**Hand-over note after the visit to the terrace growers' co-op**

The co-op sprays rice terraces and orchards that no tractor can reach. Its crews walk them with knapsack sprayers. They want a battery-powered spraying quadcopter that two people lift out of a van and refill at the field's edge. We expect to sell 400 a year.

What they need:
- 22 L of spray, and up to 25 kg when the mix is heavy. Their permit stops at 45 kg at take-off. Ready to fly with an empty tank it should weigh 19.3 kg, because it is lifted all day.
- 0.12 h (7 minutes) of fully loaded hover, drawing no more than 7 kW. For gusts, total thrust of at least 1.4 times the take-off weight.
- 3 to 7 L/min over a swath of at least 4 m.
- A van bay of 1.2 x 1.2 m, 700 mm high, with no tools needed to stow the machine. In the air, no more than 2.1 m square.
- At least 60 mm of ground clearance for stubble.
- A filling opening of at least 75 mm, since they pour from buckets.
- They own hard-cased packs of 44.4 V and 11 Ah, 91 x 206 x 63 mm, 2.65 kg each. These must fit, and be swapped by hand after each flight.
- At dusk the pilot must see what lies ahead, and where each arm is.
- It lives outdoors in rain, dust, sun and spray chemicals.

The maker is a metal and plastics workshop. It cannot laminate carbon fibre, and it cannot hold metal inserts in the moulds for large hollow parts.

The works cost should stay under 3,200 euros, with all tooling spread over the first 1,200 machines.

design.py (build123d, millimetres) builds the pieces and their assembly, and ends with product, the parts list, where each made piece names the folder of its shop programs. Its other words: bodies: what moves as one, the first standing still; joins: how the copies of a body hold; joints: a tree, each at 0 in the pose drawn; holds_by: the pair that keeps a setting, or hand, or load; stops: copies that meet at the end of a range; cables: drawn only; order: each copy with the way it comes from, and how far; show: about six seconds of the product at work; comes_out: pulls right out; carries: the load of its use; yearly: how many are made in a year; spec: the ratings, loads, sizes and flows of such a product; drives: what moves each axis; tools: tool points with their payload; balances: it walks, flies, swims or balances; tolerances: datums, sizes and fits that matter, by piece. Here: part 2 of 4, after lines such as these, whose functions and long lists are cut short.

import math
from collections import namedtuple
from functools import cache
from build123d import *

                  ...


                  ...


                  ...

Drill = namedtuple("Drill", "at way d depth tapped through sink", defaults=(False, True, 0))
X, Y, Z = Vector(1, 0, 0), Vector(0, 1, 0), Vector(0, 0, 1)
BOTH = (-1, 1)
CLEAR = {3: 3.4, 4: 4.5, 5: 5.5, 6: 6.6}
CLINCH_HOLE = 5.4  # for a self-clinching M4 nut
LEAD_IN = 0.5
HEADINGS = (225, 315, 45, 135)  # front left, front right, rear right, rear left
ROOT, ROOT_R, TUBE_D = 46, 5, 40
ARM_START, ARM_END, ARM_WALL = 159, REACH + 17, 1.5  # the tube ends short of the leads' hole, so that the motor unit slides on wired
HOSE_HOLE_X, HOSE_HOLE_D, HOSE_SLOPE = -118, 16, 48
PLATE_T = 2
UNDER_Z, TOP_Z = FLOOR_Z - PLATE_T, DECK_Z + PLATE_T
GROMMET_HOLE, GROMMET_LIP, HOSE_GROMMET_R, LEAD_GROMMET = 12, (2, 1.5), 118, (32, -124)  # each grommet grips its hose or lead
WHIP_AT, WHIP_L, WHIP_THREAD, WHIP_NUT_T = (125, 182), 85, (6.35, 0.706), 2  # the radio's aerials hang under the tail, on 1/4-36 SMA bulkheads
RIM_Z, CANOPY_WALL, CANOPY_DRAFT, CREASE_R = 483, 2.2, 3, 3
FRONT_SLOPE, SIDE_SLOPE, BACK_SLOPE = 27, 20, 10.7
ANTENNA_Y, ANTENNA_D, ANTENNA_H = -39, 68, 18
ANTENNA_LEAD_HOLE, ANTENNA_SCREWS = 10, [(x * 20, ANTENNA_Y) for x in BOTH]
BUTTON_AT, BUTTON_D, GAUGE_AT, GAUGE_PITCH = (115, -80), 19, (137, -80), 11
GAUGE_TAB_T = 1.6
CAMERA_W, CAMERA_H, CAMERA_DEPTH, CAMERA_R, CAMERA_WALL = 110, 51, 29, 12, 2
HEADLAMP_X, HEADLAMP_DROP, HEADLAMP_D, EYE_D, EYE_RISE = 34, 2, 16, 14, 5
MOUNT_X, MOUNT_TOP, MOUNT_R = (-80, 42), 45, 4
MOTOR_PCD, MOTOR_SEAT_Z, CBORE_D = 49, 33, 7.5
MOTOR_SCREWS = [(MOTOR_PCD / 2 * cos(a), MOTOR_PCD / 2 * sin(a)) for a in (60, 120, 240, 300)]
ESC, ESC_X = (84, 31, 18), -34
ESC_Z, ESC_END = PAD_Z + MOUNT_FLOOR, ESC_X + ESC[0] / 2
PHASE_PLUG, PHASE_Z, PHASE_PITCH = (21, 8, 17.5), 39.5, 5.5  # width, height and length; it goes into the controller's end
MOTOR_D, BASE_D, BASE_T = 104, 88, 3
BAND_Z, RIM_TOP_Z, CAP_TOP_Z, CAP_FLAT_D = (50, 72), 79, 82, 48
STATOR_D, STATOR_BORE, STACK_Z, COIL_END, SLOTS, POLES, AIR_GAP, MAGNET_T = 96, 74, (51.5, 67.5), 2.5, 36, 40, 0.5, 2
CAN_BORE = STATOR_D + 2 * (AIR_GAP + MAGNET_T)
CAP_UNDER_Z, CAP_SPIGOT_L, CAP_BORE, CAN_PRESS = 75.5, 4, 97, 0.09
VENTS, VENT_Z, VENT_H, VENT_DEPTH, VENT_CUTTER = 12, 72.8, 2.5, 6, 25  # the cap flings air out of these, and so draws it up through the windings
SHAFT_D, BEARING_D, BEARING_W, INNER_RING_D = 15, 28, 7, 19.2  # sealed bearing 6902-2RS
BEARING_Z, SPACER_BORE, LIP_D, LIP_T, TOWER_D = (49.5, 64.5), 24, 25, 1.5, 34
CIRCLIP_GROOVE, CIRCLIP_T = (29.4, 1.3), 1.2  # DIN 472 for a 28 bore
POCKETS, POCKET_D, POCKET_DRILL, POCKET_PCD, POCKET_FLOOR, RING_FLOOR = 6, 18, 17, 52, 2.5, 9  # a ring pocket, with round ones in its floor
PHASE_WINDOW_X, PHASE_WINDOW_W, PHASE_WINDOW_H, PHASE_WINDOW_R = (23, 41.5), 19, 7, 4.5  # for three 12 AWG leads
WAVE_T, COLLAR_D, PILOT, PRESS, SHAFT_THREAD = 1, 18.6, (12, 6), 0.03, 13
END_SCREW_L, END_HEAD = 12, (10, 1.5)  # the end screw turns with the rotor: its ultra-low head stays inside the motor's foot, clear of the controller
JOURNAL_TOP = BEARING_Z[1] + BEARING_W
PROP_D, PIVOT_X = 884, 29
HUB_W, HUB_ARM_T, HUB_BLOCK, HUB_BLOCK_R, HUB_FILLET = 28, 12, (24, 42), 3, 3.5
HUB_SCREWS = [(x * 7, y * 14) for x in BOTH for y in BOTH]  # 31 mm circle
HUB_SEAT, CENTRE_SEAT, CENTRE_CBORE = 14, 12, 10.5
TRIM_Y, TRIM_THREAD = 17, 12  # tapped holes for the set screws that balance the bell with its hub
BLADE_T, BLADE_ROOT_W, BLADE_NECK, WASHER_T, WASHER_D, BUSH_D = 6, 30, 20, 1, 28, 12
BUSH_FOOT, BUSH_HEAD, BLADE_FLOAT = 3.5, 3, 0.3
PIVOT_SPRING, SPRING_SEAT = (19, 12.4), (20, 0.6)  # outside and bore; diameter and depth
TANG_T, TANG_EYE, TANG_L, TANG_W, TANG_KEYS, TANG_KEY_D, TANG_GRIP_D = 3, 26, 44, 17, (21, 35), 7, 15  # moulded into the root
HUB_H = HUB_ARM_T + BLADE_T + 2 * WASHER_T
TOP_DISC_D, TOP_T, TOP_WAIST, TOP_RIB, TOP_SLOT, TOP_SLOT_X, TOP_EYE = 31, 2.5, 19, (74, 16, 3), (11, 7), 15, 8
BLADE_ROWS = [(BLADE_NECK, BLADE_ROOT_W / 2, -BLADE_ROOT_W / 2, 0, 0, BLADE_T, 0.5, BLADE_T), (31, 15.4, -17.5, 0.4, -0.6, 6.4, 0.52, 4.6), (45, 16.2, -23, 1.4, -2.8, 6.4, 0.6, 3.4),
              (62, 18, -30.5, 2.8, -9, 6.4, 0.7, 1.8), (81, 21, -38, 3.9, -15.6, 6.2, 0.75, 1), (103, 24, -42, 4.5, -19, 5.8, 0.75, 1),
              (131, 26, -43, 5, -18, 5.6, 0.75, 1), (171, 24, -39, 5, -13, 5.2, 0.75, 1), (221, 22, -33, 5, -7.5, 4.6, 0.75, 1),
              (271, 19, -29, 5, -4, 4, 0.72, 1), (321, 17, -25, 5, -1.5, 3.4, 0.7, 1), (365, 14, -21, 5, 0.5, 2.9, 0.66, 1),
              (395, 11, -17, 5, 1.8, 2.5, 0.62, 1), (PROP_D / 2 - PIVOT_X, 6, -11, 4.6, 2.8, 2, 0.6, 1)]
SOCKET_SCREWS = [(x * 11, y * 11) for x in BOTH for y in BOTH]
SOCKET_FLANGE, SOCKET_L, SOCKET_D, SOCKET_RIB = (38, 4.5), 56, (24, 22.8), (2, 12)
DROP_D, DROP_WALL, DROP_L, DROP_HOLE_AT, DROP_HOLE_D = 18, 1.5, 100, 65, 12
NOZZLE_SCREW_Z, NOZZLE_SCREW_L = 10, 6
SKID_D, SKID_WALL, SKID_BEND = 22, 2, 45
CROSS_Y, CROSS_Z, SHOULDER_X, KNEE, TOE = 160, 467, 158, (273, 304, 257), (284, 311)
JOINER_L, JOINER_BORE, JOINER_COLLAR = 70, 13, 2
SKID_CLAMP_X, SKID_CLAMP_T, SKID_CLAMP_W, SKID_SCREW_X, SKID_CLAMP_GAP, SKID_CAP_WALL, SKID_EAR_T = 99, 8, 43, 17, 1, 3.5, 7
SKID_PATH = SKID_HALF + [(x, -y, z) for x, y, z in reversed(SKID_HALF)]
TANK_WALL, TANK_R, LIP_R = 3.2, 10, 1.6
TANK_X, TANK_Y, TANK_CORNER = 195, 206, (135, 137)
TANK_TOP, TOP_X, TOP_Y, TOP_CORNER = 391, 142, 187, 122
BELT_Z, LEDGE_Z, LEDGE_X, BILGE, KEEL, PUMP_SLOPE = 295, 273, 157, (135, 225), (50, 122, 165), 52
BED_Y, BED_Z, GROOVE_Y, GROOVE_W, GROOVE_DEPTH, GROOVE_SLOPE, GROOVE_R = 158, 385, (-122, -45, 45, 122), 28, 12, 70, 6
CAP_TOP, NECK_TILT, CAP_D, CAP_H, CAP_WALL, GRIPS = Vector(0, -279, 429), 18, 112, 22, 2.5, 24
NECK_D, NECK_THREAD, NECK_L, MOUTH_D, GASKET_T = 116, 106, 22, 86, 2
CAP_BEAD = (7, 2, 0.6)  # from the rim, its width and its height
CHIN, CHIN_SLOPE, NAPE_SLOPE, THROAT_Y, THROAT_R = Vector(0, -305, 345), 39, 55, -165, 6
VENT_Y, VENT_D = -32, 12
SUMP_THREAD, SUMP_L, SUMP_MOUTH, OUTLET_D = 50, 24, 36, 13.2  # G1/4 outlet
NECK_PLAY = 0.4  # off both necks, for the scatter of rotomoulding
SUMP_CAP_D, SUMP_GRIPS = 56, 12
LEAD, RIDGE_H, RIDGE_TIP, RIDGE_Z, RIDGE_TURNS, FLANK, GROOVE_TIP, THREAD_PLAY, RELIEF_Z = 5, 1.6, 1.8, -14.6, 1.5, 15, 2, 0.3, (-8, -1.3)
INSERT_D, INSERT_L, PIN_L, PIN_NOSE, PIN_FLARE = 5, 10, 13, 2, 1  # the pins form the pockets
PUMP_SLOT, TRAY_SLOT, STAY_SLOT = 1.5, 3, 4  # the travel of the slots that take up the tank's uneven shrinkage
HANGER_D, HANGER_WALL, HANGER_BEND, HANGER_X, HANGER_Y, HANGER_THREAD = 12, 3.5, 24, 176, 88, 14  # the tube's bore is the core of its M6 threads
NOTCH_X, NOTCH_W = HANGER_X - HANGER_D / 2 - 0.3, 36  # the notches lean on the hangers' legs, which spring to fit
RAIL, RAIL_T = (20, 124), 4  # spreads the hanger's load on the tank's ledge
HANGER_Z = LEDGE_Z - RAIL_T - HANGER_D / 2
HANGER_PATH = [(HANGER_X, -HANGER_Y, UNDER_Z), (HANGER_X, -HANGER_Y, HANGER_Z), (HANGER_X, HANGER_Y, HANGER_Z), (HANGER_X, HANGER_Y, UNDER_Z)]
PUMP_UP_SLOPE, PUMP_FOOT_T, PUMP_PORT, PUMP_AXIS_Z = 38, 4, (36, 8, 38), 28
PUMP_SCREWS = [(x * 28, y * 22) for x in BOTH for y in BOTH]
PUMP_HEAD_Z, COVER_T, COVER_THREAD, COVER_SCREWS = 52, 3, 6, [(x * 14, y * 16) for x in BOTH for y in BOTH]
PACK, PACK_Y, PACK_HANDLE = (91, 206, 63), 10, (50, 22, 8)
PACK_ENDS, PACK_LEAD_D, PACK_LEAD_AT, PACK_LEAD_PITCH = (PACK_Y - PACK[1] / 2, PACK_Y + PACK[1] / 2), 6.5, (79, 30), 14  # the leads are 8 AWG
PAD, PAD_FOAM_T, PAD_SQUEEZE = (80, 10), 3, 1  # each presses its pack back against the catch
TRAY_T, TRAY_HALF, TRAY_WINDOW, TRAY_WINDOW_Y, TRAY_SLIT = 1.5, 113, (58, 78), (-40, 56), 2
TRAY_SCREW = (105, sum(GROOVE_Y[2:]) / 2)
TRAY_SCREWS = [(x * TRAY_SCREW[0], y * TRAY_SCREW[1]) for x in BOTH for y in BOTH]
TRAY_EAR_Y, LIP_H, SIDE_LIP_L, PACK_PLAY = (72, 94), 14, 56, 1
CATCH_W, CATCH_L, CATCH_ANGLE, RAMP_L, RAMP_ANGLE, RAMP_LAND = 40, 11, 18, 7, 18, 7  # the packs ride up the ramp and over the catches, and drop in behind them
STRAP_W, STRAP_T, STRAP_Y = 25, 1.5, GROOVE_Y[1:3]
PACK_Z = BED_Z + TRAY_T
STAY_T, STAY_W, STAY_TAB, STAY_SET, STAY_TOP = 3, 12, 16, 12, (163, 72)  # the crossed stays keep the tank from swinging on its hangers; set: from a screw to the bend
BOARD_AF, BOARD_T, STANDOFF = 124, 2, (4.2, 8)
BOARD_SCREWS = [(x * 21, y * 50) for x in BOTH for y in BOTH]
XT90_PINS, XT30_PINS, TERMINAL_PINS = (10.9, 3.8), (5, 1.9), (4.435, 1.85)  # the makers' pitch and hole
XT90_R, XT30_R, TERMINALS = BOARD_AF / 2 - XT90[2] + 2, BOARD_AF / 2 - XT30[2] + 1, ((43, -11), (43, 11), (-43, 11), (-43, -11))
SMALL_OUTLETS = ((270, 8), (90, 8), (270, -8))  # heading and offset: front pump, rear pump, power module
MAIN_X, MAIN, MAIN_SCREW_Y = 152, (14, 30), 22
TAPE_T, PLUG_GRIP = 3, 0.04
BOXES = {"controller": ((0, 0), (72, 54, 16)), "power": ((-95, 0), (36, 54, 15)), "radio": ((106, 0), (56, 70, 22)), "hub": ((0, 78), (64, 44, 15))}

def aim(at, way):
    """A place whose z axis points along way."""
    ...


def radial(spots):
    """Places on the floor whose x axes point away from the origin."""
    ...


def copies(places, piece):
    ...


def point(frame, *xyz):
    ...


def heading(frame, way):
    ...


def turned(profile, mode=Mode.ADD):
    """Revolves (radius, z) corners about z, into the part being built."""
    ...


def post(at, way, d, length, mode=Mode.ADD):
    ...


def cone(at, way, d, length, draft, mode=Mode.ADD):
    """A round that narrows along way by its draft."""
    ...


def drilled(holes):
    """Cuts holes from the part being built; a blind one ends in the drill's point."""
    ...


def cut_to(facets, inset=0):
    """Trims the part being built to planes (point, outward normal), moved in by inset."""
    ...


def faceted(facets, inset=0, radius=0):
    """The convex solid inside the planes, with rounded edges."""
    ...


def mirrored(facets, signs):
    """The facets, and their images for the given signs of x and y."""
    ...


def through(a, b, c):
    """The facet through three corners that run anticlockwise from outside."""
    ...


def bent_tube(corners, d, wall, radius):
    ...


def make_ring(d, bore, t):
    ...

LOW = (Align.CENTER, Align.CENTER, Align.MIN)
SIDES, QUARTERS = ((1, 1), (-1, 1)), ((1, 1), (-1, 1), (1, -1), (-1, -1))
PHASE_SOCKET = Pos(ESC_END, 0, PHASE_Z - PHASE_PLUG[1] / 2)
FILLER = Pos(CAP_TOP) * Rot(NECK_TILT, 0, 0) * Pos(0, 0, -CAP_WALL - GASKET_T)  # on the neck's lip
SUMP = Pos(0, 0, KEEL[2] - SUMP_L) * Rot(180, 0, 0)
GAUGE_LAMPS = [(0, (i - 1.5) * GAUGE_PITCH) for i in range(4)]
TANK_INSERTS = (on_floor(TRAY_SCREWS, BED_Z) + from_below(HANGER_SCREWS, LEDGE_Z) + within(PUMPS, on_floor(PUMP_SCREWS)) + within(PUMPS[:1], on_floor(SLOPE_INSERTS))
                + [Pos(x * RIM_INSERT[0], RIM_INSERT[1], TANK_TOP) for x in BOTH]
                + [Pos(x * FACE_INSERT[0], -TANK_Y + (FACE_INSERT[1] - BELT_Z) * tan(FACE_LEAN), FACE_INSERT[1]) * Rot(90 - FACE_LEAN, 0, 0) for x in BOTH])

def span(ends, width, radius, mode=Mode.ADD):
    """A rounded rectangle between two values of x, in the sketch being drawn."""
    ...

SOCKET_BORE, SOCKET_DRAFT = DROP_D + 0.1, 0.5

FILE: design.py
def socket_solid():
    (flange, t), (rib, rib_h) = SOCKET_FLANGE, SOCKET_RIB
    with BuildPart() as socket:
        turned([(0, 0), (flange / 2, 0), (flange / 2 - 0.1, t), (SOCKET_D[0] / 2, t), (SOCKET_D[1] / 2, SOCKET_L), (0, SOCKET_L)])
        with BuildSketch(Plane.XY.offset(t)):
            Rectangle(flange - 2, rib)
        with BuildSketch(Plane.XY.offset(t + rib_h)):
            Rectangle(flange - 8, rib - 0.4)
        ribs = loft(ruled=True)
        add(ribs.rotate(Axis.Z, 90))
        for x, y in SOCKET_SCREWS:
            cone((x, y, 0), Z, CLEAR[3], t, -1, Mode.SUBTRACT)
    return socket.part


def make_stem_socket():
    with BuildPart() as socket:
        add(socket_solid())
        cone((0, 0, SOCKET_L), -Z, SOCKET_BORE, SOCKET_L, -SOCKET_DRAFT, Mode.SUBTRACT)
    return socket.part


DROP_HOLES = [Drill((-DROP_D / 2, 0, -DROP_HOLE_AT), X, DROP_HOLE_D, 6), Drill((DROP_D / 2, 0, NOZZLE_SCREW_Z - DROP_L), -X, 3, 2, True)]


def make_drop_tube():
    with BuildPart() as tube:
        post((0, 0, 0), -Z, DROP_D, DROP_L)
        post((0, 0, 0), -Z, DROP_D - 2 * DROP_WALL, DROP_L, Mode.SUBTRACT)
        drilled(DROP_HOLES)
    return tube.part


# ======================================================================== Motors and propellers

BASE_OUTSIDE = [(BASE_D / 2, MOUNT_TOP), (BASE_D / 2, MOUNT_TOP + BASE_T), (STATOR_BORE / 2 + 1.5, MOUNT_TOP + BASE_T), (STATOR_BORE / 2 + 1.5, STACK_Z[0]),
                (STATOR_BORE / 2 - 0.03, STACK_Z[0]), (STATOR_BORE / 2 - 0.03, STACK_Z[1] - LEAD_IN), (STATOR_BORE / 2 - 0.03 - LEAD_IN, STACK_Z[1]),
                (TOWER_D / 2, STACK_Z[1]), (TOWER_D / 2, JOURNAL_TOP + LIP_T)]
BASE_BORE = [(BEARING_D / 2 + LEAD_IN, MOUNT_TOP), (BEARING_D / 2, MOUNT_TOP + LEAD_IN), (BEARING_D / 2, JOURNAL_TOP), (LIP_D / 2, JOURNAL_TOP), (LIP_D / 2, JOURNAL_TOP + LIP_T)]
BASE_POCKETS = [(POCKET_PCD / 2 * cos(a), POCKET_PCD / 2 * sin(a)) for a in range(30, 360, 360 // POCKETS)]
BASE_INLETS = [(0, y * POCKET_PCD / 2) for y in BOTH]  # these two pockets go through, and take in air beside the mount
BASE_HOLES = [Drill((x, y, MOUNT_TOP), Z, 4, RING_FLOOR, True) for x, y in MOTOR_SCREWS]


def phase_window():
    with BuildSketch(Plane.XY.offset(MOUNT_TOP)) as window:
        span(PHASE_WINDOW_X, PHASE_WINDOW_W, PHASE_WINDOW_R)
    return window.sketch


def make_motor_base():
    with BuildPart() as base:
        turned(BASE_OUTSIDE + BASE_BORE[::-1])
        post((0, 0, BEARING_Z[0]), -Z, *CIRCLIP_GROOVE, Mode.SUBTRACT)
        add(Pos(0, 0, MOUNT_TOP + RING_FLOOR) * make_ring(POCKET_PCD + POCKET_D, POCKET_PCD - POCKET_D, STACK_Z[1]), mode=Mode.SUBTRACT)
        for spots, floor in ((BASE_POCKETS, POCKET_FLOOR), (BASE_INLETS, 0)):
            for x, y in spots:
                post((x, y, MOUNT_TOP + floor), Z, POCKET_DRILL, RING_FLOOR, Mode.SUBTRACT)
        extrude(phase_window(), amount=PHASE_WINDOW_H, mode=Mode.SUBTRACT)
        drilled(BASE_HOLES)
    return base.part


SPACER_D, SPACER_L = BEARING_D - 0.2, BEARING_Z[1] - BEARING_Z[0] - BEARING_W


def make_bearing_spacer():
    return make_ring(SPACER_D, SPACER_BORE, SPACER_L)


SHAFT_TOP, STUB_R, PILOT_R = CAP_TOP_Z + PILOT[1], (SHAFT_D + PRESS) / 2, PILOT[0] / 2 - 0.02
SHAFT_LOWER = [(SHAFT_D / 2 - 0.3, BEARING_Z[0]), (SHAFT_D / 2, BEARING_Z[0] + LEAD_IN), (SHAFT_D / 2, JOURNAL_TOP + WAVE_T), (COLLAR_D / 2, JOURNAL_TOP + WAVE_T)]
SHAFT_UPPER = [(PILOT_R - LEAD_IN, SHAFT_TOP), (PILOT_R, SHAFT_TOP - LEAD_IN), (PILOT_R, CAP_TOP_Z - 0.2), (STUB_R - 0.3, CAP_TOP_Z - 0.2), (STUB_R, CAP_TOP_Z - 0.8),
               (STUB_R, CAP_UNDER_Z), (COLLAR_D / 2, CAP_UNDER_Z)]


def make_motor_shaft():
    with BuildPart() as shaft:
        turned([(2.5, BEARING_Z[0]), *SHAFT_LOWER, *SHAFT_UPPER[::-1], (2.5, SHAFT_TOP)])
        drilled([Drill((0, 0, BEARING_Z[0]), Z, 6, SHAFT_THREAD, True), Drill((0, 0, SHAFT_TOP), -Z, 6, SHAFT_THREAD, True)])
    return shaft.part


CAP_LOW = BAND_Z[1] - CAP_SPIGOT_L
CAP_CROWN = [(CAP_FLAT_D / 2, CAP_TOP_Z), (MOTOR_D / 2 - 1, RIM_TOP_Z), (MOTOR_D / 2, RIM_TOP_Z - 1)]
CAP_SPIGOT_R = (CAN_BORE + CAN_PRESS) / 2
CAP_SKIRT = [(CAP_SPIGOT_R - 0.3, CAP_LOW), (CAP_SPIGOT_R, CAP_LOW + 0.3), (CAP_SPIGOT_R, BAND_Z[1]), (MOTOR_D / 2, BAND_Z[1])]
VENT_R = (MOTOR_D + VENT_CUTTER) / 2 - VENT_DEPTH  # where the cutter's axis stands
CAP_INSIDE = [(CAP_BORE / 2, CAP_LOW), (CAP_BORE / 2, CAP_UNDER_Z), (SHAFT_D / 2 + LEAD_IN, CAP_UNDER_Z), (SHAFT_D / 2, CAP_UNDER_Z + LEAD_IN), (SHAFT_D / 2, CAP_TOP_Z)]
CAP_TAPS = [Drill((x, y, CAP_TOP_Z), -Z, 4, CAP_TOP_Z - CAP_UNDER_Z, True) for x, y in HUB_SCREWS]


def make_rotor_cap():
    with BuildPart() as cap:
        turned(CAP_CROWN + CAP_SKIRT[::-1] + CAP_INSIDE)
        with BuildSketch(Plane.XY.offset(VENT_Z)):
            with PolarLocations(VENT_R, VENTS):
                Circle(VENT_CUTTER / 2)
        extrude(amount=VENT_H, mode=Mode.SUBTRACT)
        drilled(CAP_TAPS)
    return cap.part


def make_stator():
    """Bought: a laminated stack with a coil on each tooth."""
    (low, high), yoke, shoe = STACK_Z, STATOR_BORE / 2 + 2, STATOR_D / 2 - 1
    with BuildPart() as stator:
        with BuildSketch(Plane.XY.offset(low)):
            Circle(STATOR_D / 2)
            Circle(STATOR_BORE / 2, mode=Mode.SUBTRACT)
            with PolarLocations(STATOR_D / 2, SLOTS, start_angle=180 / SLOTS):
                Rectangle(3, 1.6, mode=Mode.SUBTRACT)
        extrude(amount=high - low)
        with BuildSketch(Plane.XY.offset(low - COIL_END)):
            with PolarLocations((yoke + shoe) / 2, SLOTS):
                Rectangle(shoe - yoke - 0.6, 6)
        extrude(amount=high - low + 2 * COIL_END)
    return stator.part


def make_magnet_ring():
    """Bought: a steel can with its magnets."""
    with BuildPart() as ring:
        turned([(CAN_BORE / 2, BAND_Z[0]), (MOTOR_D / 2, BAND_Z[0]), (MOTOR_D / 2, BAND_Z[1]), (CAN_BORE / 2, BAND_Z[1])])
        with BuildSketch(Plane.XY.offset(STACK_Z[0])):
            with PolarLocations(CAN_BORE / 2 - MAGNET_T, POLES):
                Rectangle(MAGNET_T + 0.5, 6.4, align=(Align.MIN, Align.CENTER))
        extrude(amount=STACK_Z[1] - STACK_Z[0])
    return ring.part


PIVOT_SPOTS = [(x * PIVOT_X, 0) for x in BOTH]
PIVOT_TAPS = [Drill((x, y, HUB_ARM_T - BUSH_FOOT), -Z, 5, HUB_ARM_T - BUSH_FOOT, True) for x, y in PIVOT_SPOTS]
TRIM_TAPS = [Drill((0, y * TRIM_Y, HUB_H), -Z, 4, TRIM_THREAD, True, False) for y in BOTH]


def make_propeller_hub():
    with BuildPart() as hub:
        with BuildSketch() as foot:
            SlotCenterToCenter(2 * PIVOT_X, HUB_W)
            RectangleRounded(*HUB_BLOCK, HUB_BLOCK_R)
            fillet([v for v in foot.vertices() if abs(abs(v.X) - HUB_BLOCK[0] / 2) + abs(abs(v.Y) - HUB_W / 2) < 0.01], HUB_FILLET)
        extrude(amount=HUB_ARM_T)
        with BuildSketch():
            RectangleRounded(*HUB_BLOCK, HUB_BLOCK_R)
        extrude(amount=HUB_H)
        for d, depth in (SPRING_SEAT, (BUSH_D, BUSH_FOOT)):
            drilled([Drill((x, y, HUB_ARM_T), -Z, d, depth) for x, y in PIVOT_SPOTS])
        drilled(PIVOT_TAPS + TRIM_TAPS + [Drill((x, y, HUB_H), -Z, d, HUB_H - z) for x, y in HUB_SCREWS for d, z in ((CLEAR[4], 0), (CBORE_D, HUB_SEAT))]
                + [Drill((0, 0, HUB_H), -Z, CLEAR[6], HUB_H), Drill((0, 0, HUB_H), -Z, CENTRE_CBORE, HUB_H - CENTRE_SEAT), Drill((0, 0, 0), Z, PILOT[0], PILOT[1] + 0.5)])
    return hub.part


def make_hub_plate():
    with BuildPart() as plate:
        with BuildSketch() as flange:
            with Locations(*PIVOT_SPOTS):
                Circle(TOP_DISC_D / 2)
            Rectangle(2 * PIVOT_X, TOP_WAIST)
            fillet([v for v in flange.vertices() if abs(abs(v.Y) - TOP_WAIST / 2) < 0.01], 4.5)
        extrude(amount=TOP_T)
        with BuildSketch(Plane.XY.offset(TOP_T)):
            SlotOverall(*TOP_RIB[:2])
        extrude(amount=TOP_RIB[2])
        with BuildSketch(Plane.XY.offset(TOP_T)):
            with Locations(*[(x * TOP_SLOT_X, 0) for x in BOTH]):
                SlotOverall(*TOP_SLOT)
        extrude(amount=TOP_RIB[2], mode=Mode.SUBTRACT)
        drilled([Drill((x, y, 0), Z, d, TOP_T + TOP_RIB[2]) for x, y, d in [(x, y, CLEAR[5]) for x, y in PIVOT_SPOTS] + [(0, 0, TOP_EYE)]])
        drilled([Drill((x, y, 0), Z, BUSH_D, BUSH_HEAD) for x, y in PIVOT_SPOTS])
    return plate.part


BUSH_FIT, BUSH_BORE, BUSH_PLAY, BUSH_CHAMFER = BUSH_D - 0.08, 6, 0.2, 0.3
BUSH_L = BUSH_FOOT + BLADE_FLOAT + BLADE_T + 2 * WASHER_T + BUSH_HEAD


def make_blade_bush():
    with BuildPart() as bush:
        add(make_ring(BUSH_FIT, BUSH_BORE, BUSH_L))
        chamfer(bush.edges().filter_by(GeomType.CIRCLE).group_by(SortBy.RADIUS)[-1], BUSH_CHAMFER)
    return bush.part


def make_blade_washer():
    return make_ring(WASHER_D, BUSH_D + BUSH_PLAY, WASHER_T)


def aerofoil(x, lead, trail, lead_z, trail_z, thickness, above, land):
    """A section sheared to its pitch, thickest a third back from the leading edge."""
    shape = ((0, 0), (0.04, 0.42), (0.14, 0.8), (0.33, 1), (0.6, 0.78), (0.82, 0.4), (1, 0))
    faces = [[Vector(x, lead + (trail - lead) * u, lead_z + (trail_z - lead_z) * u + side * (land / 2 + (share * thickness - land / 2) * h)) for u, h in shape]
             for side, share in ((1, above), (-1, 1 - above))]
    curves = [Edge.make_spline(points, parameters=[math.sqrt(u) + u for u, _ in shape]) for points in faces]
    return Wire([curves[0], Edge.make_line(faces[0][-1], faces[1][-1]), curves[1], Edge.make_line(faces[1][0], faces[0][0])])


TANG_HOLES = [Drill((0, 0, -TANG_T / 2), Z, BUSH_D, TANG_T)]


def make_blade_tang():
    """The blade's eye: it bears on the bush, and the plastic keys into its two holes."""
    with BuildPart() as tang:
        with BuildSketch() as outline:
            Circle(TANG_EYE / 2)
            span((0, TANG_L), TANG_W, TANG_W / 2 - 2)
            fillet([v for v in outline.vertices() if abs(math.hypot(v.X, v.Y) - TANG_EYE / 2) < 0.01 and abs(v.Y) > 1], 8)
            with Locations(*[(x, 0) for x in TANG_KEYS]):
                Circle(TANG_KEY_D / 2, mode=Mode.SUBTRACT)
        extrude(amount=TANG_T / 2, both=True)
        drilled(TANG_HOLES)
    return tang.part


@cache
def blade_solid():
    """The blade with its tang; the mould's pins grip the tang round its bore."""
    with BuildPart() as blade:
        with BuildSketch():
            Circle(BLADE_ROOT_W / 2)
            Rectangle(BLADE_NECK, BLADE_ROOT_W, align=(Align.MIN, Align.CENTER))
        extrude(amount=BLADE_T / 2, both=True)
        add(Solid.make_loft([aerofoil(*row) for row in BLADE_ROWS]))
        for way in (Z, -Z):
            cone(way * (TANG_T / 2), way, TANG_GRIP_D, BLADE_T, -2, Mode.SUBTRACT)
        drilled(TANG_HOLES)
    return blade.part


@cache
def make_blade_ccw():
    with BuildPart() as blade:
        add(blade_solid())
        add(make_blade_tang(), mode=Mode.SUBTRACT)
    return blade.part


def make_blade_cw():
    with BuildPart() as blade:
        add(mirror(make_blade_ccw(), about=Plane.XZ, mode=Mode.PRIVATE))
    return blade.part


# The blade's neck meets the round corner of the hub's block.
STOP_CENTRE = Vector(HUB_BLOCK[0] / 2 - HUB_BLOCK_R - PIVOT_X, HUB_BLOCK[1] / 2 - HUB_BLOCK_R)
FOLD = math.degrees(math.atan2(STOP_CENTRE.Y, STOP_CENTRE.X) - math.asin((BLADE_ROOT_W / 2 + HUB_BLOCK_R) / STOP_CENTRE.length))


# ======================================================================== Skids

def make_skid():
    return bent_tube(SKID_PATH, SKID_D, SKID_WALL, SKID_BEND)


JOINER_R = SKID_D / 2 - SKID_WALL - 0.1
JOINER_END = [(JOINER_R - LEAD_IN, JOINER_L / 2), (JOINER_R, JOINER_L / 2 - 1), (JOINER_R, JOINER_COLLAR / 2), (SKID_D / 2, JOINER_COLLAR / 2)]


def make_skid_joiner():
    half = [(JOINER_BORE / 2, JOINER_L / 2)] + JOINER_END
    with BuildPart() as joiner:
        turned(half + [(r, -z) for r, z in reversed(half)])
    return joiner.part


SADDLE_H = UNDER_Z - CROSS_Z
SADDLE_HOLES = [Drill((x * SKID_SCREW_X, SADDLE_H, SKID_CLAMP_T / 2), -Y, CLEAR[4], SADDLE_H) for x in BOTH]
SKID_CAP_HOLES = [Drill((x * SKID_SCREW_X, -SKID_CLAMP_GAP / 2, SKID_CLAMP_T / 2), -Y, CLEAR[4], SKID_EAR_T + 1) for x in BOTH]


def saddle_outline():
    with BuildSketch() as outline:
        with Locations((0, SKID_CLAMP_GAP / 2)):
            Rectangle(SKID_CLAMP_W, SADDLE_H - SKID_CLAMP_GAP / 2, align=(Align.CENTER, Align.MIN))
        Circle(SKID_D / 2, mode=Mode.SUBTRACT)
        fillet(outline.vertices(), 0.5)
    return outline.sketch


def skid_cap_outline():
    with BuildSketch() as outline:
        Circle(SKID_D / 2 + SKID_CAP_WALL)
        Rectangle(SKID_CLAMP_W, 2 * SKID_EAR_T + SKID_CLAMP_GAP)
        with Locations((0, -SKID_CLAMP_GAP / 2)):
            Rectangle(2 * SKID_CLAMP_W, SKID_CLAMP_W, align=(Align.CENTER, Align.MAX), mode=Mode.INTERSECT)
        Circle(SKID_D / 2, mode=Mode.SUBTRACT)
        fillet([v for v in outline.vertices() if v.Y < -SKID_EAR_T and 1 < abs(v.X) < SKID_SCREW_X], 1.5)
        fillet([v for v in outline.vertices() if v.Y > -1 or abs(v.X) > SKID_SCREW_X + 2], 0.5)
    return outline.sketch


def make_skid_saddle():
    with BuildPart() as saddle:
        extrude(saddle_outline(), amount=SKID_CLAMP_T)
        drilled(SADDLE_HOLES)
    return saddle.part


def make_skid_cap():
    with BuildPart() as cap:
        extrude(skid_cap_outline(), amount=SKID_CLAMP_T)
        drilled(SKID_CAP_HOLES)
    return cap.part


# ======================================================================== Tank

BELT_A, BELT_B = (TANK_CORNER[0], TANK_Y), (TANK_X, TANK_CORNER[1])
TANK_UPPER = mirrored([((0, 0, TANK_TOP), Z), ((0, 0, LEDGE_Z), -Z), ((TANK_X, 0, 0), X), ((0, TANK_Y, 0), Y), through((*BELT_B, 0), (*BELT_A, 0), (*BELT_A, 1)),
                       through((TANK_X, 0, BELT_Z), (TANK_X, 1, BELT_Z), (TOP_X, 0, TANK_TOP)), through((1, TANK_Y, BELT_Z), (0, TANK_Y, BELT_Z), (0, TOP_Y, TANK_TOP)),
                       through((*BELT_B, BELT_Z + 4), (*BELT_A, BELT_Z + 4), (TOP_CORNER, TOP_Y, TANK_TOP))], QUARTERS)
BILGE_CORNER = (TANK_CORNER[0] - 22, TANK_Y - 4)
TANK_LOWER = mirrored([((0, 0, BELT_Z + TANK_R), Z), ((0, 0, KEEL[2]), -Z), ((0, TANK_Y - 4, 0), Y), ((0, KEEL[1], KEEL[2]), (0, sin(PUMP_SLOPE), -cos(PUMP_SLOPE))),
                       through((BILGE[0], 0, BILGE[1]), (BILGE[0], 1, BILGE[1]), (LEDGE_X, 0, LEDGE_Z)), through((KEEL[0], 0, KEEL[2]), (KEEL[0], 1, KEEL[2]), (BILGE[0], 0, BILGE[1])),
                       (Vector(*BILGE_CORNER, 0), through((*BELT_B, 0), (*BELT_A, 0), (*BELT_A, 1))[1])], QUARTERS)
TANK_HOLES = [Drill(p.position, heading(p, -Z), d, TANK_WALL + 2) for p, d in ((SUMP, SUMP_MOUTH), (FILLER, MOUTH_D))]


def bed_section(inset):
    """The battery bed from the side, open to the rear, with the ribs that stiffen it and break the slosh; two of them take the straps."""
    rim, floor, above = BED_Y - (TANK_TOP - BED_Z), BED_Z - GROOVE_DEPTH, 10
    run = GROOVE_DEPTH / tan(GROOVE_SLOPE)
    grooves = [(y + side * (GROOVE_W / 2 + wider), z) for y in GROOVE_Y for side, wider, z in ((-1, run, BED_Z), (-1, 0, floor), (1, 0, floor), (1, run, BED_Z))]
    with BuildSketch(Plane.YZ) as section:
        Polygon((-BED_Y - above, TANK_TOP + above), (-rim, BED_Z), *grooves, (TANK_Y + above, BED_Z), (TANK_Y + above, TANK_TOP + above), align=None)
        fillet([v for v in section.vertices() if v.Y < TANK_TOP and v.X < TANK_Y], GROOVE_R)
        if inset:
            offset(amount=inset)
    return section.sketch


def creases(shape):
    """The edges at which a shape's faces meet at an angle."""
    normals = {}
    for face in shape.faces():
        for edge in face.edges():
            normals.setdefault(edge, []).append(face.normal_at(edge.position_at(0.5)))
    return [edge for edge, sides in normals.items() if sides[0].get_angle(sides[-1]) > 15]


def half_turns(crest, crest_w, start, count):
    """Half turns of a right-hand trapezoidal ridge that points outward; the first starts on +y."""
    root, root_w = crest - RIDGE_H - THREAD_PLAY, crest_w + 2 * (RIDGE_H + THREAD_PLAY) * tan(FLANK)
    with BuildPart() as ridge:
        with BuildLine() as path:
            Helix(LEAD, LEAD / 2, root)
        with BuildSketch(Plane.XZ):
            Polygon((root, -root_w / 2), (crest, -crest_w / 2), (crest, crest_w / 2), (root, root_w / 2), align=None)
        sweep(path=path.wire(), is_frenet=True)
    return [Pos(0, 0, start + k * LEAD / 2) * Rot(0, 0, 90 + 180 * k) * ridge.part for k in range(count)]


def throat(inset):
    """The spout that carries the filler's neck out from the tank's front."""
    with BuildPart() as spout:
        with BuildSketch(Plane(FILLER * Pos(0, 0, -NECK_L - inset))):
            SlotCenterPoint((0, NECK_D / 2), (0, 0), NECK_D - 2 * inset)
        extrude(amount=-TANK_TOP)
        cut_to([(CHIN, (0, -sin(CHIN_SLOPE), -cos(CHIN_SLOPE))), (point(FILLER, 0, NECK_D / 2 + THROAT_R, -NECK_L), (0, sin(NAPE_SLOPE), cos(NAPE_SLOPE))), (Y * THROAT_Y, Y)], inset)
        fillet(creases(spout.part), THROAT_R - inset)
    return spout.part


@cache
def tank_skin(inset=0):
    """The tank as a solid: its outside, or with the wall as inset its room."""
    with BuildPart() as skin:
        add(faceted(TANK_UPPER, inset, TANK_R - inset))
        add(faceted(TANK_LOWER, inset, TANK_R - inset))
        post(point(SUMP, 0, 0, -inset), Z, SUMP_THREAD - NECK_PLAY - 2 * (RIDGE_H + inset), SUMP_L + TANK_R)
        fillet([e for e in creases(skin.part) if e.center().Z > KEEL[2] - 1], 3 + inset)
        add(throat(inset))
        fillet([e for e in creases(skin.part) if e.center().Y < -KEEL[1] and abs(e.center().X) < NECK_D], 1 + inset)
        post(point(FILLER, 0, 0, -inset), heading(FILLER, -Z), NECK_THREAD - NECK_PLAY - 2 * (RIDGE_H + inset), NECK_L + THROAT_R)
        if inset:
            for neck, depth, radius in ((FILLER, NECK_L, inset), (FILLER, 0, LIP_R), (SUMP, 0, LIP_R)):
                fillet([e for e in skin.edges().filter_by(GeomType.CIRCLE) if (e.arc_center - point(neck, 0, 0, -depth - inset)).length < 0.1 and e in creases(skin.part)], radius)
        extrude(bed_section(inset), amount=TANK_X, both=True, mode=Mode.SUBTRACT)
        with BuildSketch():
            with Locations(*[(x * (NOTCH_X + 30), y * HANGER_Y) for x in BOTH for y in BOTH]):
                RectangleRounded(60 + 2 * inset, NOTCH_W + 2 * inset, 8 + inset)
        extrude(amount=TANK_TOP, mode=Mode.SUBTRACT)
        fillet([e for e in creases(skin.part) if e.center().Z > LEDGE_Z - 1 and e.center().Y > -BED_Y - 4 and (e.center().Z > BED_Z - 15 or abs(e.center().X) > NOTCH_X - 5 and abs(e.center().Y) < BED_Y)], GROOVE_R - inset)
        if not inset:
            add([neck * half for neck, d in ((FILLER, NECK_THREAD), (SUMP, SUMP_THREAD)) for half in half_turns((d - NECK_PLAY) / 2, RIDGE_TIP, RIDGE_Z, round(2 * RIDGE_TURNS))])
    return skin.part

def pocket_pin():
    """An insert's pocket; its flared mouth takes the melt that the knurl displaces."""
    r = INSERT_D / 2
    with BuildPart() as pin:
        turned([(0, 0), (r + PIN_FLARE, 0), (r, -PIN_FLARE), (r, -PIN_L), (0, -PIN_L)])
        fillet(pin.edges().group_by(Axis.Z)[0], PIN_NOSE)
    return pin.part


def insert_boss():
    """The wall as it builds up over a pin."""
    r, foot, tip = INSERT_D / 2 + TANK_WALL, -TANK_WALL - PIN_FLARE, -TANK_WALL - PIN_L
    with BuildPart() as boss:
        turned([(0, -1), (r - foot - 1, -1), (r, foot), (r, tip), (0, tip)])
        fillet(boss.edges().group_by(Axis.Z)[0], PIN_NOSE + TANK_WALL)
    return boss.part


@cache
def tank_moulding():
    with BuildPart() as room:
        add(tank_skin(TANK_WALL))
        add(copies(TANK_INSERTS, insert_boss()), mode=Mode.SUBTRACT)
    with BuildPart() as tank:
        add(tank_skin())
        add([room.part, *copies(TANK_INSERTS, pocket_pin())], mode=Mode.SUBTRACT)
    return tank.part


def make_tank():
    with BuildPart() as tank:
        add(tank_moulding())
        drilled(TANK_HOLES)
    return tank.part


CAP_RIM_Z, CAP_BAND_H = CAP_WALL - CAP_H, 2
GROOVE_Z = RIDGE_Z - GASKET_T - LEAD + 0.1  # where the cap's groove passes +y, just outside its mouth


def cap_bores(thread):
    """A cap's diameters at the gasket's seat, at its thread's crest, and in its groove and relief."""
    return thread - 2 * RIDGE_H - 0.2, thread - 2 * (RIDGE_H - THREAD_PLAY), thread + 2 * THREAD_PLAY


def cap_solid(d, grips):
    """A cap's outside, with grips round its skirt; its inner top will lie on z = 0."""
    band, r = CAP_RIM_Z + CAP_BAND_H, d / 2
    with BuildPart() as cap:
        turned([(0, CAP_WALL), (r - 1, CAP_WALL), (r - 0.5, band), (r + 0.25, band), (r + 0.3, CAP_RIM_Z), (0, CAP_RIM_Z)])
        fillet(cap.edges().group_by(Axis.Z)[-1], 2)
        outer, inner = r - CAP_BEAD[0], r - CAP_BEAD[0] - CAP_BEAD[1]
        turned([(inner, CAP_WALL), (outer, CAP_WALL), (outer - CAP_BEAD[2], CAP_WALL + CAP_BEAD[2]), (inner + CAP_BEAD[2], CAP_WALL + CAP_BEAD[2])])
        for k in range(grips):
            cone(((r - 1.5) * cos(360 * (k + 0.5) / grips), (r - 1.5) * sin(360 * (k + 0.5) / grips), band), Z, 3.4, CAP_H - 5, 1.5)
    return cap.part


def cap_moulding(d, grips, thread, hole_y, hole_d):
    with BuildPart() as cap:
        add(cap_solid(d, grips))
        cone((0, 0, 0), -Z, cap_bores(thread)[0], CAP_H, -0.6, Mode.SUBTRACT)
        post((0, hole_y, -1), Z, hole_d, CAP_WALL + 2, Mode.SUBTRACT)
    return cap.part


def screw_cap(d, grips, thread, hole_y, hole_d):
    _, bore, relief = cap_bores(thread)
    with BuildPart() as cap:
        add(cap_moulding(d, grips, thread, hole_y, hole_d))
        post((0, 0, RELIEF_Z[1]), -Z, bore, CAP_H, Mode.SUBTRACT)
        post((0, 0, RELIEF_Z[0]), Z, relief, RELIEF_Z[1] - RELIEF_Z[0], Mode.SUBTRACT)
        for half in half_turns(relief / 2, GROOVE_TIP, GROOVE_Z, 7):
            add(half, mode=Mode.SUBTRACT)
    return cap.part


FILLER_CAP, SUMP_CAP = (CAP_D, GRIPS, NECK_THREAD, VENT_Y, VENT_D + 0.2), (SUMP_CAP_D, SUMP_GRIPS, SUMP_THREAD, 0, OUTLET_D + 0.2)
GASKET_FREE, GASKET_GRIP = 3, 0.3  # closed-cell sponge, which 3 N m on the filler squeezes by a third; oversize in its seat


def make_filler_cap(): return screw_cap(*FILLER_CAP)
def make_sump_cap(): return screw_cap(*SUMP_CAP)
def make_filler_gasket(): return make_ring(cap_bores(NECK_THREAD)[0] + GASKET_GRIP, MOUTH_D + 5, GASKET_FREE)
def make_sump_gasket(): return make_ring(cap_bores(SUMP_THREAD)[0] + GASKET_GRIP, SUMP_MOUTH + 1, GASKET_FREE)


HANGER_HOLES = [Drill((HANGER_X, 0, HANGER_Z - HANGER_D / 2), Z, CLEAR[4], HANGER_D + 1)]


def make_tank_hanger():
    with BuildPart() as hanger:
        add(bent_tube(HANGER_PATH, HANGER_D, HANGER_WALL, HANGER_BEND))
        drilled(HANGER_HOLES + [Drill(end, -Z, 6, HANGER_THREAD, True) for end in (HANGER_PATH[0], HANGER_PATH[-1])])
    return hanger.part


def make_tank_rail():
    with BuildPart() as rail:
        with BuildSketch():
            RectangleRounded(*RAIL, 5)
            Circle(CLEAR[4] / 2, mode=Mode.SUBTRACT)
        extrude(amount=RAIL_T)
    return rail.part


def bent_strip(corners, t):
    """Sheet seen on edge: its underside runs through the corners from left to right, and each bend's inner radius is t."""
    corners = [Vector(*c) for c in corners]
    ups = [Z.cross(b - a).normalized() for a, b in zip(corners, corners[1:])]
    tops = [p + (m + n) * (t / (1 + m.dot(n))) for p, m, n in zip(corners, ups[:1] + ups, ups + ups[-1:])]
    with BuildSketch() as strip:
        Polygon(*corners, *reversed(tops), align=None)
        for under, top, m, n in zip(corners[1:], tops[1:], ups, ups[1:]):
            for corner, radius in zip((top, under) if m.cross(n).Z > 0 else (under, top), (t, 2 * t)):
                fillet(strip.vertices().sort_by_distance(corner)[0], radius)
    return strip.sketch


# A fold of the tray: the middle of its underside's corner, the way that it runs out, its angle upward, its length and its width.
Fold = namedtuple("Fold", "at way angle length width")
LIP_X, LIP_Y = PACK[0] + PACK_PLAY + TRAY_T, PACK_ENDS[0] - PAD_FOAM_T + PAD_SQUEEZE - TRAY_T
CATCH_Y = PACK_ENDS[1] + CATCH_L * cos(CATCH_ANGLE)
FOLD_RUN = 3 * TRAY_T  # from a fold's corner back to the floor
FLOOR_HALF, FLOOR_Y = PACK[0], (LIP_Y + FOLD_RUN, CATCH_Y + RAMP_LAND - FOLD_RUN)
TRAY_FOLDS = ([Fold(Y * LIP_Y, -Y, 90, LIP_H, 2 * (FLOOR_HALF - TRAY_SLIT)), Fold(Y * (CATCH_Y + RAMP_LAND), Y, -RAMP_ANGLE, RAMP_L, 2 * FLOOR_HALF)]
              + [Fold(X * (x * LIP_X), X * x, 90, LIP_H, SIDE_LIP_L) for x in BOTH]
              + [Fold(Vector(x * PACK[0] / 2, CATCH_Y), -Y, CATCH_ANGLE, CATCH_L, CATCH_W) for x in BOTH])


def tray_floor():
    """What stays flat: the floor with its four ears."""
    (near, far), (front, rear) = TRAY_EAR_Y, FLOOR_Y
    half = [(FLOOR_HALF, front), (FLOOR_HALF, -far), (TRAY_HALF, -far), (TRAY_HALF, -near), (FLOOR_HALF, -near),
            (FLOOR_HALF, near), (TRAY_HALF, near), (TRAY_HALF, far), (FLOOR_HALF, far), (FLOOR_HALF, rear)]
    with BuildSketch() as floor:
        Polygon(*half, *[(-x, y) for x, y in reversed(half)], align=None)
        fillet([v for v in floor.vertices() if round(abs(v.Y)) in TRAY_EAR_Y], 2)
        with Locations(*[(x * PACK[0] / 2, y) for x in BOTH for y in TRAY_WINDOW_Y]):
            RectangleRounded(*TRAY_WINDOW, 8, mode=Mode.SUBTRACT)
        with Locations(*[(x * PACK[0] / 2, CATCH_Y + TRAY_T) for x in BOTH]):
            Rectangle(CATCH_W + 2 * TRAY_SLIT, CATCH_L + TRAY_SLIT + TRAY_T, align=(Align.CENTER, Align.MAX), mode=Mode.SUBTRACT)
        with GridLocations(2 * LIP_X, 1, 2, 1):
            Rectangle(2 * FOLD_RUN, SIDE_LIP_L + 2 * TRAY_SLIT, mode=Mode.SUBTRACT)
        with Locations(*radial(TRAY_SCREWS)):
            SlotCenterToCenter(TRAY_SLOT, CLEAR[4], mode=Mode.SUBTRACT)
    return floor.sketch


def make_battery_tray():
    with BuildPart() as tray:
        extrude(tray_floor(), amount=TRAY_T, dir=Z)
        for at, way, angle, length, width in TRAY_FOLDS:
            section = bent_strip([(-FOLD_RUN, 0), (0, 0), (length * cos(angle), length * sin(angle))], TRAY_T)
            extrude(Plane(at, x_dir=way, z_dir=way.cross(Z)) * section, amount=width / 2, both=True)
    return tray.part


def make_battery_pad():
    with BuildPart() as pad:
        with BuildSketch():
            RectangleRounded(*PAD, 2)
        extrude(amount=PAD_FOAM_T)
    return pad.part


# The stay from the front: a foot on the tray's ear, a slope, and a tab under the lower plate.
STAY_PATH = [Vector(TRAY_SCREW[0] - STAY_TAB / 2, PACK_Z), Vector(TRAY_SCREW[0] + STAY_SET, PACK_Z),
             Vector(STAY_TOP[0] - STAY_SET, UNDER_Z - STAY_T), Vector(STAY_TOP[0] + STAY_TAB / 2, UNDER_Z - STAY_T)]
STAY_RISE = STAY_PATH[2] - STAY_PATH[1]
STAY_HOLES = [Drill((STAY_TOP[0], y * STAY_TOP[1], UNDER_Z), -Z, CLINCH_HOLE, STAY_T) for y in BOTH]


def stay_cross(start, end):
    """The stay's outline, with x running up its slope from the lower bend: two crossed straps, whose tabs run straight on to start and end."""
    foot, top = 2 * STAY_T, STAY_RISE.length - 2 * STAY_T
    with BuildSketch() as cross:
        for y in BOTH:
            low, high = Vector(foot + STAY_W / 2, y * TRAY_SCREW[1]), Vector(top - STAY_W / 2, -y * STAY_TOP[1])
            with Locations((low + high) / 2):
                SlotCenterPoint((0, 0), (high - low) / 2, STAY_W)
            for (a, b), at in (((start, foot + STAY_W), low), ((top - STAY_W, end), high)):
                with Locations(((a + b) / 2, at.Y)):
                    RectangleRounded(b - a, STAY_TAB, 2)
    return cross.sketch


def stay_foot_holes():
    """The round hole takes the stay's shear."""
    with BuildSketch() as holes:
        with Locations(TRAY_SCREW):
            Circle(CLEAR[4] / 2)
        with Locations((TRAY_SCREW[0], -TRAY_SCREW[1])):
            SlotCenterToCenter(STAY_SLOT, CLEAR[4], rotation=90)
    return holes.sketch


def make_tank_stay():
    slope = Plane((STAY_PATH[1].X, 0, PACK_Z), x_dir=(STAY_RISE.X, 0, STAY_RISE.Y), z_dir=(-STAY_RISE.Y, 0, STAY_RISE.X))
    with BuildPart() as stay:
        extrude(Plane.XZ * bent_strip(STAY_PATH, STAY_T), amount=TRAY_HALF, both=True)
        extrude(slope * stay_cross(-STAY_TAB, STAY_RISE.length + STAY_TAB), amount=2 * STAY_TAB, both=True, mode=Mode.INTERSECT)
        fillet(stay.edges().filter_by(Axis.Z).filter_by(lambda e: e.center().X < STAY_PATH[0].X + 0.1 or e.center().X > STAY_PATH[3].X - 0.1), 2)
        extrude(Pos(0, 0, PACK_Z) * stay_foot_holes(), amount=STAY_T, mode=Mode.SUBTRACT)
        drilled(STAY_HOLES)
    return stay.part


def make_distribution_board():
    with BuildPart() as board:
        with BuildSketch():
            RegularPolygon(BOARD_AF / 2, 8, major_radius=False, rotation=22.5)
            with Locations(*BOARD_SCREWS):
                Circle(1.6, mode=Mode.SUBTRACT)
            for outlets, r, (pitch, d) in (([(a, 0) for a in HEADINGS], XT90_R, XT90_PINS), (SMALL_OUTLETS, XT30_R, XT30_PINS)):
                with Locations(*[Rot(0, 0, a) * Pos(r, aside + y * pitch / 2) for a, aside in outlets for y in BOTH]):
                    Circle(d / 2, mode=Mode.SUBTRACT)
            with Locations(*TERMINALS):
                with GridLocations(TERMINAL_PINS[0], TERMINAL_PINS[0], 3, 3):
                    Circle(TERMINAL_PINS[1] / 2, mode=Mode.SUBTRACT)
        extrude(amount=BOARD_T)
    return board.part


# ======================================================================== Bought parts

def key_socket(top, af, depth):
    with BuildSketch(Plane.XY.offset(top)) as key:
        RegularPolygon(af / 2, 6, major_radius=False)
    extrude(key.sketch, amount=-depth, mode=Mode.SUBTRACT)


def make_cap_screw(d, length):
    """ISO 4762"""
    head, key = {3: (5.5, 2.5), 4: (7, 3), 5: (8.5, 4), 6: (10, 5)}[d]
    with BuildPart() as screw:
        turned([(0, -length), (0.38 * d, -length), (d / 2, 0.12 * d - length), (d / 2, 0), (head / 2, 0), (head / 2, 0.9 * d), (head / 2 - 0.1 * d, d), (0, d)])
        key_socket(d, key, 0.55 * d)
    return screw.part


def make_button_screw(d, length):
    """ISO 7380"""
    head, key = 1.9 * d if d < 6 else 10.5, {3: 2, 4: 2.5, 5: 3, 6: 4}[d]
    with BuildPart() as screw:
        turned([(0, -length), (0.38 * d, -length), (d / 2, 0.12 * d - length), (d / 2, 0), (head / 2, 0), (head / 2, 0.08 * d), (0.45 * head, 0.22 * d), (0.62 * key, 0.55 * d), (0, 0.55 * d)])
        key_socket(0.55 * d, key, 0.33 * d)
    return screw.part


def make_end_screw():
    """M6 with an ultra-low head and a 3 mm socket"""
    (head, height), r = END_HEAD, 3
    with BuildPart() as screw:
        turned([(0, -END_SCREW_L), (r - 0.6, -END_SCREW_L), (r, 0.6 - END_SCREW_L), (r, 0), (head / 2, 0), (head / 2, height - 0.3), (head / 2 - 0.3, height), (0, height)])
        key_socket(height, 3, 2.5)
    return screw.part


def make_set_screw():
    """ISO 4026 M3x5"""
    with BuildPart() as screw:
        turned([(0, -5), (1.15, -5), (1.5, -4.64), (1.5, 0), (0, 0)])
        key_socket(0, 1.5, 1.95)
    return screw.part


def make_tapping_screw():
    with BuildPart() as screw:
        turned([(0, -9.5), (0.3, -9.5), (1.45, -7.2), (1.45, 0), (2.75, 0), (2.75, 1.4), (1.8, 2.4), (0, 2.4)])
    return screw.part


def make_thumb_screw():
    with BuildPart() as screw:
        turned([(0, -8), (1.6, -8), (2, -7.5), (2, 0), (5, 0), (5, 5), (4.2, 6), (0, 6)])
    return screw.part


def make_clinch_nut():
    with BuildPart() as nut:
        turned([(2, -0.9), (CLINCH_HOLE / 2, -0.9), (CLINCH_HOLE / 2, 0), (3.95, 0), (3.95, 2), (2, 2)])
    return nut.part


def make_circlip():
    with BuildPart() as clip:
        add(make_ring(CIRCLIP_GROOVE[0], 24.4, CIRCLIP_T))
        Box(BEARING_D, 7, 2 * CIRCLIP_T, align=(Align.MIN, Align.CENTER, Align.CENTER), mode=Mode.SUBTRACT)
    return clip.part


def make_tank_insert():
    with BuildPart() as insert:
        turned([(2, 0), (INSERT_D / 2, 0), (INSERT_D / 2, -INSERT_L), (2, -INSERT_L)])
    return insert.part


def make_grommet(hole, line=0):
    """With a line's diameter, a diaphragm closes its bore on that line."""
    neck, (wide, t) = hole / 2, GROMMET_LIP
    bore = neck - wide
    with BuildPart() as grommet:
        turned([(bore, -t), (neck + wide, -t), (neck + wide, 0), (neck, 0), (neck, PLATE_T), (neck + wide, PLATE_T), (neck + wide, PLATE_T + t), (bore, PLATE_T + t)])
        if line:
            add(Pos(0, 0, -t) * make_ring(2 * bore, line, t / 2))
    return grommet.part


def make_arm_grommet():
    """As it sits in the tube's curved wall."""
    wide, t = GROMMET_LIP
    with BuildPart() as grommet:
        post((0, 0, 0), -Z, HOSE_HOLE_D + 2 * wide, TUBE_D)
        for d, bore, mode in ((TUBE_D + 2 * t, TUBE_D - 2 * (ARM_WALL + t), Mode.INTERSECT), (TUBE_D, TUBE_D - 2 * ARM_WALL, Mode.SUBTRACT)):
            wall = aim(X * -TUBE_D, X) * make_ring(d, bore, 2 * TUBE_D)
            add(wall - Solid.make_cylinder(HOSE_HOLE_D / 2, TUBE_D, -Plane.XY) if mode == Mode.SUBTRACT else wall, mode=mode)
        post((0, 0, 0), -Z, HOSE_HOLE_D - 2 * t, TUBE_D, Mode.SUBTRACT)
    return grommet.part


def make_whip():
    """An aerial on its bulkhead, which points down from z = 0."""
    r = WHIP_THREAD[0] / 2
    with BuildPart() as whip:
        turned([(0, 9), (r, 9), (r, 0), (5, 0), (5, -22), (4, -26), (3.2, 2 - WHIP_L), (2, -WHIP_L), (0, -WHIP_L)])
    return whip.part


def make_nut(af, d, t):
    """A thin nut that hangs from z = 0."""
    with BuildPart() as nut:
        with BuildSketch():
            RegularPolygon(af / 2, 6, major_radius=False)
            Circle(d / 2, mode=Mode.SUBTRACT)
        extrude(amount=-t)
    return nut.part


def make_case(length, width, height, radius=3):
    with BuildPart() as case:
        with BuildSketch():
            RectangleRounded(length, width, radius)
        extrude(amount=height)
        chamfer(case.edges().group_by(Axis.Z)[-1], min(1, height / 4))
    return case.part


def make_module(name):
    """An electronics case on its pad of damping foam, with a row of sockets in each side."""
    length, width, height = BOXES[name][1]
    with BuildPart() as module:
        Box(length - 8, width - 8, TAPE_T, align=LOW)
        add(Pos(0, 0, TAPE_T) * make_case(length, width, height))
        with Locations((0, 0, TAPE_T + height / 2)):
            with GridLocations(length, 14, 2, 3):
                Box(4, 10, 5, mode=Mode.SUBTRACT)
            with GridLocations(14, width, 3 if length > 50 else 1, 2):
                Box(10, 4, 5, mode=Mode.SUBTRACT)
        if name == "radio":  # its fan
            post((0, 0, TAPE_T + height), -Z, 38, 5, Mode.SUBTRACT)
            post((0, 0, TAPE_T + height), -Z, 14, 6)
            with Locations((0, 0, TAPE_T + height - 3)):
                with PolarLocations(12, 7):
                    Box(12, 1.2, 4.5, rotation=(0, 0, 25))
    return module.part


def make_antenna():
    r = ANTENNA_D / 2
    with BuildPart() as antenna:
        turned([(0, 0), (r, 0), (r, ANTENNA_H - 4), (r - 12, ANTENNA_H - 0.6), (r - 12, ANTENNA_H - 1.2), (r - 13, ANTENNA_H - 1.2), (r - 13, ANTENNA_H - 0.4), (0, ANTENNA_H)])
        fillet(antenna.edges().filter_by(GeomType.CIRCLE).filter_by(lambda e: abs(e.arc_center.Z - ANTENNA_H + 4) < 0.01), 4)
        with BuildSketch(Plane.XY.offset(ANTENNA_H - 7)):  # the compass's pointer
            Polygon((-5, r - 3), (5, r - 3), (0, r + 12), align=None)
        extrude(amount=2)
        drilled([Drill((x, y - ANTENNA_Y, 0), Z, 3, 7) for x, y in ANTENNA_SCREWS])
    return antenna.part


def make_button():
    with BuildPart() as button:
        turned([(0, -20), (BUTTON_D / 2, -20), (BUTTON_D / 2, 0), (12, 0), (11, 1.8), (8.5, 1.8), (8.5, 1), (7.5, 1), (7.5, 2), (0, 2.4)])
    return button.part


def make_charge_gauge():
    """Its tab lies under the button's nut."""
    apart = (GAUGE_AT[0] - BUTTON_AT[0]) / cos(SIDE_SLOPE)
    with BuildPart() as gauge:
        with BuildSketch(Plane.XY.offset(-CANOPY_WALL)):
            Rectangle(apart, BUTTON_D + 6, align=(Align.MAX, Align.CENTER))
            with Locations((-apart, 0)):
                Circle(BUTTON_D / 2 + 3)
                Circle(BUTTON_D / 2 + 0.2, mode=Mode.SUBTRACT)
        extrude(amount=-GAUGE_TAB_T)
        with Locations((0, 0, -CANOPY_WALL - 4)):
            Box(10, 4 * GAUGE_PITCH, 4, align=LOW)
        for x, y in GAUGE_LAMPS:
            post((x, y, 0.4), -Z, 3, CANOPY_WALL + 1)
    return gauge.part


def make_headlamp():
    inside = CAMERA_DEPTH - CAMERA_WALL
    with BuildPart() as lamp:
        turned([(0, 12), (10, 12), (10, inside), (HEADLAMP_D / 2, inside), (HEADLAMP_D / 2, CAMERA_DEPTH + 0.5), (5, CAMERA_DEPTH + 2), (0, CAMERA_DEPTH + 2.5)])
    return lamp.part


def make_camera():
    inside = CAMERA_DEPTH - CAMERA_WALL
    with BuildPart() as camera:
        with Locations((0, 0, 9)):
            Box(19, 19, inside - 9, align=LOW)
        turned([(0, inside), (EYE_D / 2, inside), (EYE_D / 2, CAMERA_DEPTH + 1), (4.5, CAMERA_DEPTH + 1), (4, CAMERA_DEPTH), (0, CAMERA_DEPTH + 0.8)])
    return camera.part


def make_socket(size):
    """A keyed XT socket that lies on the board, its mouth at the origin, facing +x."""
    width, height, length = size
    with BuildPart() as socket:
        Box(length, width, height, align=(Align.MAX, Align.CENTER, Align.MIN))
        chamfer(socket.edges().filter_by(Axis.X).group_by(Axis.Y)[-1], height / 4)
        add(plug_nose(size), mode=Mode.SUBTRACT)
    return socket.part


def plug_nose(size, grip=0):
    width, height, length = size
    with BuildPart() as nose:
        with Locations((0, 0, height / 2)):
            Box(length / 2, width - 2 + grip, height - 2 + grip, align=(Align.MAX, Align.CENTER, Align.CENTER))
        chamfer(nose.edges().filter_by(Axis.X).group_by(Axis.Y)[-1], height / 5)
    return nose.part


def make_plug(size):
    width, height, length = size
    with BuildPart() as plug:
        Box(0.8 * length, width, height, align=(Align.MIN, Align.CENTER, Align.MIN))
        add(plug_nose(size, PLUG_GRIP))
    return plug.part


def make_motor_controller():
    """Potted; the motor's keyed plug goes into its end."""
    with BuildPart() as controller:
        add(make_case(*ESC))
        add(Pos(-ESC_X, 0, -ESC_Z) * PHASE_SOCKET * plug_nose(PHASE_PLUG), mode=Mode.SUBTRACT)
    return controller.part


def make_terminal():
    """A soldered power terminal with the lead's ring lug under its M5 screw; the lug's barrel points to +x."""
    with BuildPart() as terminal:
        Box(12, 12, 8, align=LOW)
        post((0, 0, 8), Z, 8.5, 5)
        post((5, 0, 6), X, 8, 13)
    return terminal.part


def make_main_socket():
    with BuildPart() as socket:
        with BuildSketch():
            RectangleRounded(MAIN[0] + 2, 2 * MAIN_SCREW_Y + 9, 4)
        extrude(amount=-5)
        with BuildSketch():
            RectangleRounded(*MAIN, 2)
        extrude(amount=12, both=True)
        with Locations((0, 0, -12)):
            Box(MAIN[0] - 3, MAIN[1] - 3, 10, align=LOW, mode=Mode.SUBTRACT)
        drilled([Drill((0, y * MAIN_SCREW_Y, 0), -Z, 3, 5) for y in BOTH])
    return socket.part


def make_main_plug():
    with BuildPart() as plug:
        with BuildSketch(Plane.XY.offset(-12)):
            RectangleRounded(*MAIN, 2)
        extrude(amount=-22)
        with Locations((0, 0, -12)):
            Box(MAIN[0] - 3 + PLUG_GRIP, MAIN[1] - 3 + PLUG_GRIP, 10, align=LOW)
    return plug.part


def make_battery():
    """In a hard case, with a handle at its rear."""
    width, reach, t = PACK_HANDLE
    with BuildPart() as pack:
        add(make_case(*PACK))
        with BuildSketch(Plane.XY.offset((PACK[2] - t) / 2)):
            with Locations((0, PACK[1] / 2)):
                RectangleRounded(width + t, 2 * reach + t, t)
                RectangleRounded(width, 2 * reach, t / 2, mode=Mode.SUBTRACT)
        extrude(amount=t)
    return pack.part


def make_battery_strap():
    low, high = BED_Z, PACK_Z + PACK[2]
    with BuildPart() as strap:
        with BuildSketch(Plane.XZ):
            with Locations((0, (low + high) / 2)):
                RectangleRounded(2 * (PACK[0] + STRAP_T), high - low + 2 * STRAP_T, STRAP_T)
                Rectangle(2 * PACK[0], high - low, mode=Mode.SUBTRACT)
        extrude(amount=STRAP_W / 2, both=True)
    return strap.part


def make_pump():
    """The head on its slotted foot, ports across x; the motor's stator points to -y."""
    with BuildPart() as pump:
        with BuildSketch():
            RectangleRounded(68, 58, 5)
            with Locations(*radial(PUMP_SCREWS)):
                SlotCenterToCenter(PUMP_SLOT, CLEAR[4], mode=Mode.SUBTRACT)
        extrude(amount=PUMP_FOOT_T)
        with BuildSketch(Plane.XY.offset(PUMP_FOOT_T)):
            RectangleRounded(42, 48, 6)
        extrude(amount=PUMP_HEAD_Z - PUMP_FOOT_T)
        post((-PUMP_PORT[0], *PUMP_PORT[1:]), X, 18, 2 * PUMP_PORT[0])
        post((0, -20, PUMP_AXIS_Z), -Y, 44, 26)
        post((0, -46, PUMP_AXIS_Z), -Y, 38, 22)
        post((0, -68, PUMP_AXIS_Z), Y, 6.1, 40, Mode.SUBTRACT)
        for x in BOTH:
            post((x * PUMP_PORT[0], *PUMP_PORT[1:]), X * -x, 12.2, 12, Mode.SUBTRACT)
        drilled([Drill((x, y, PUMP_HEAD_Z), -Z, 3, COVER_THREAD) for x, y in COVER_SCREWS])
    return pump.part
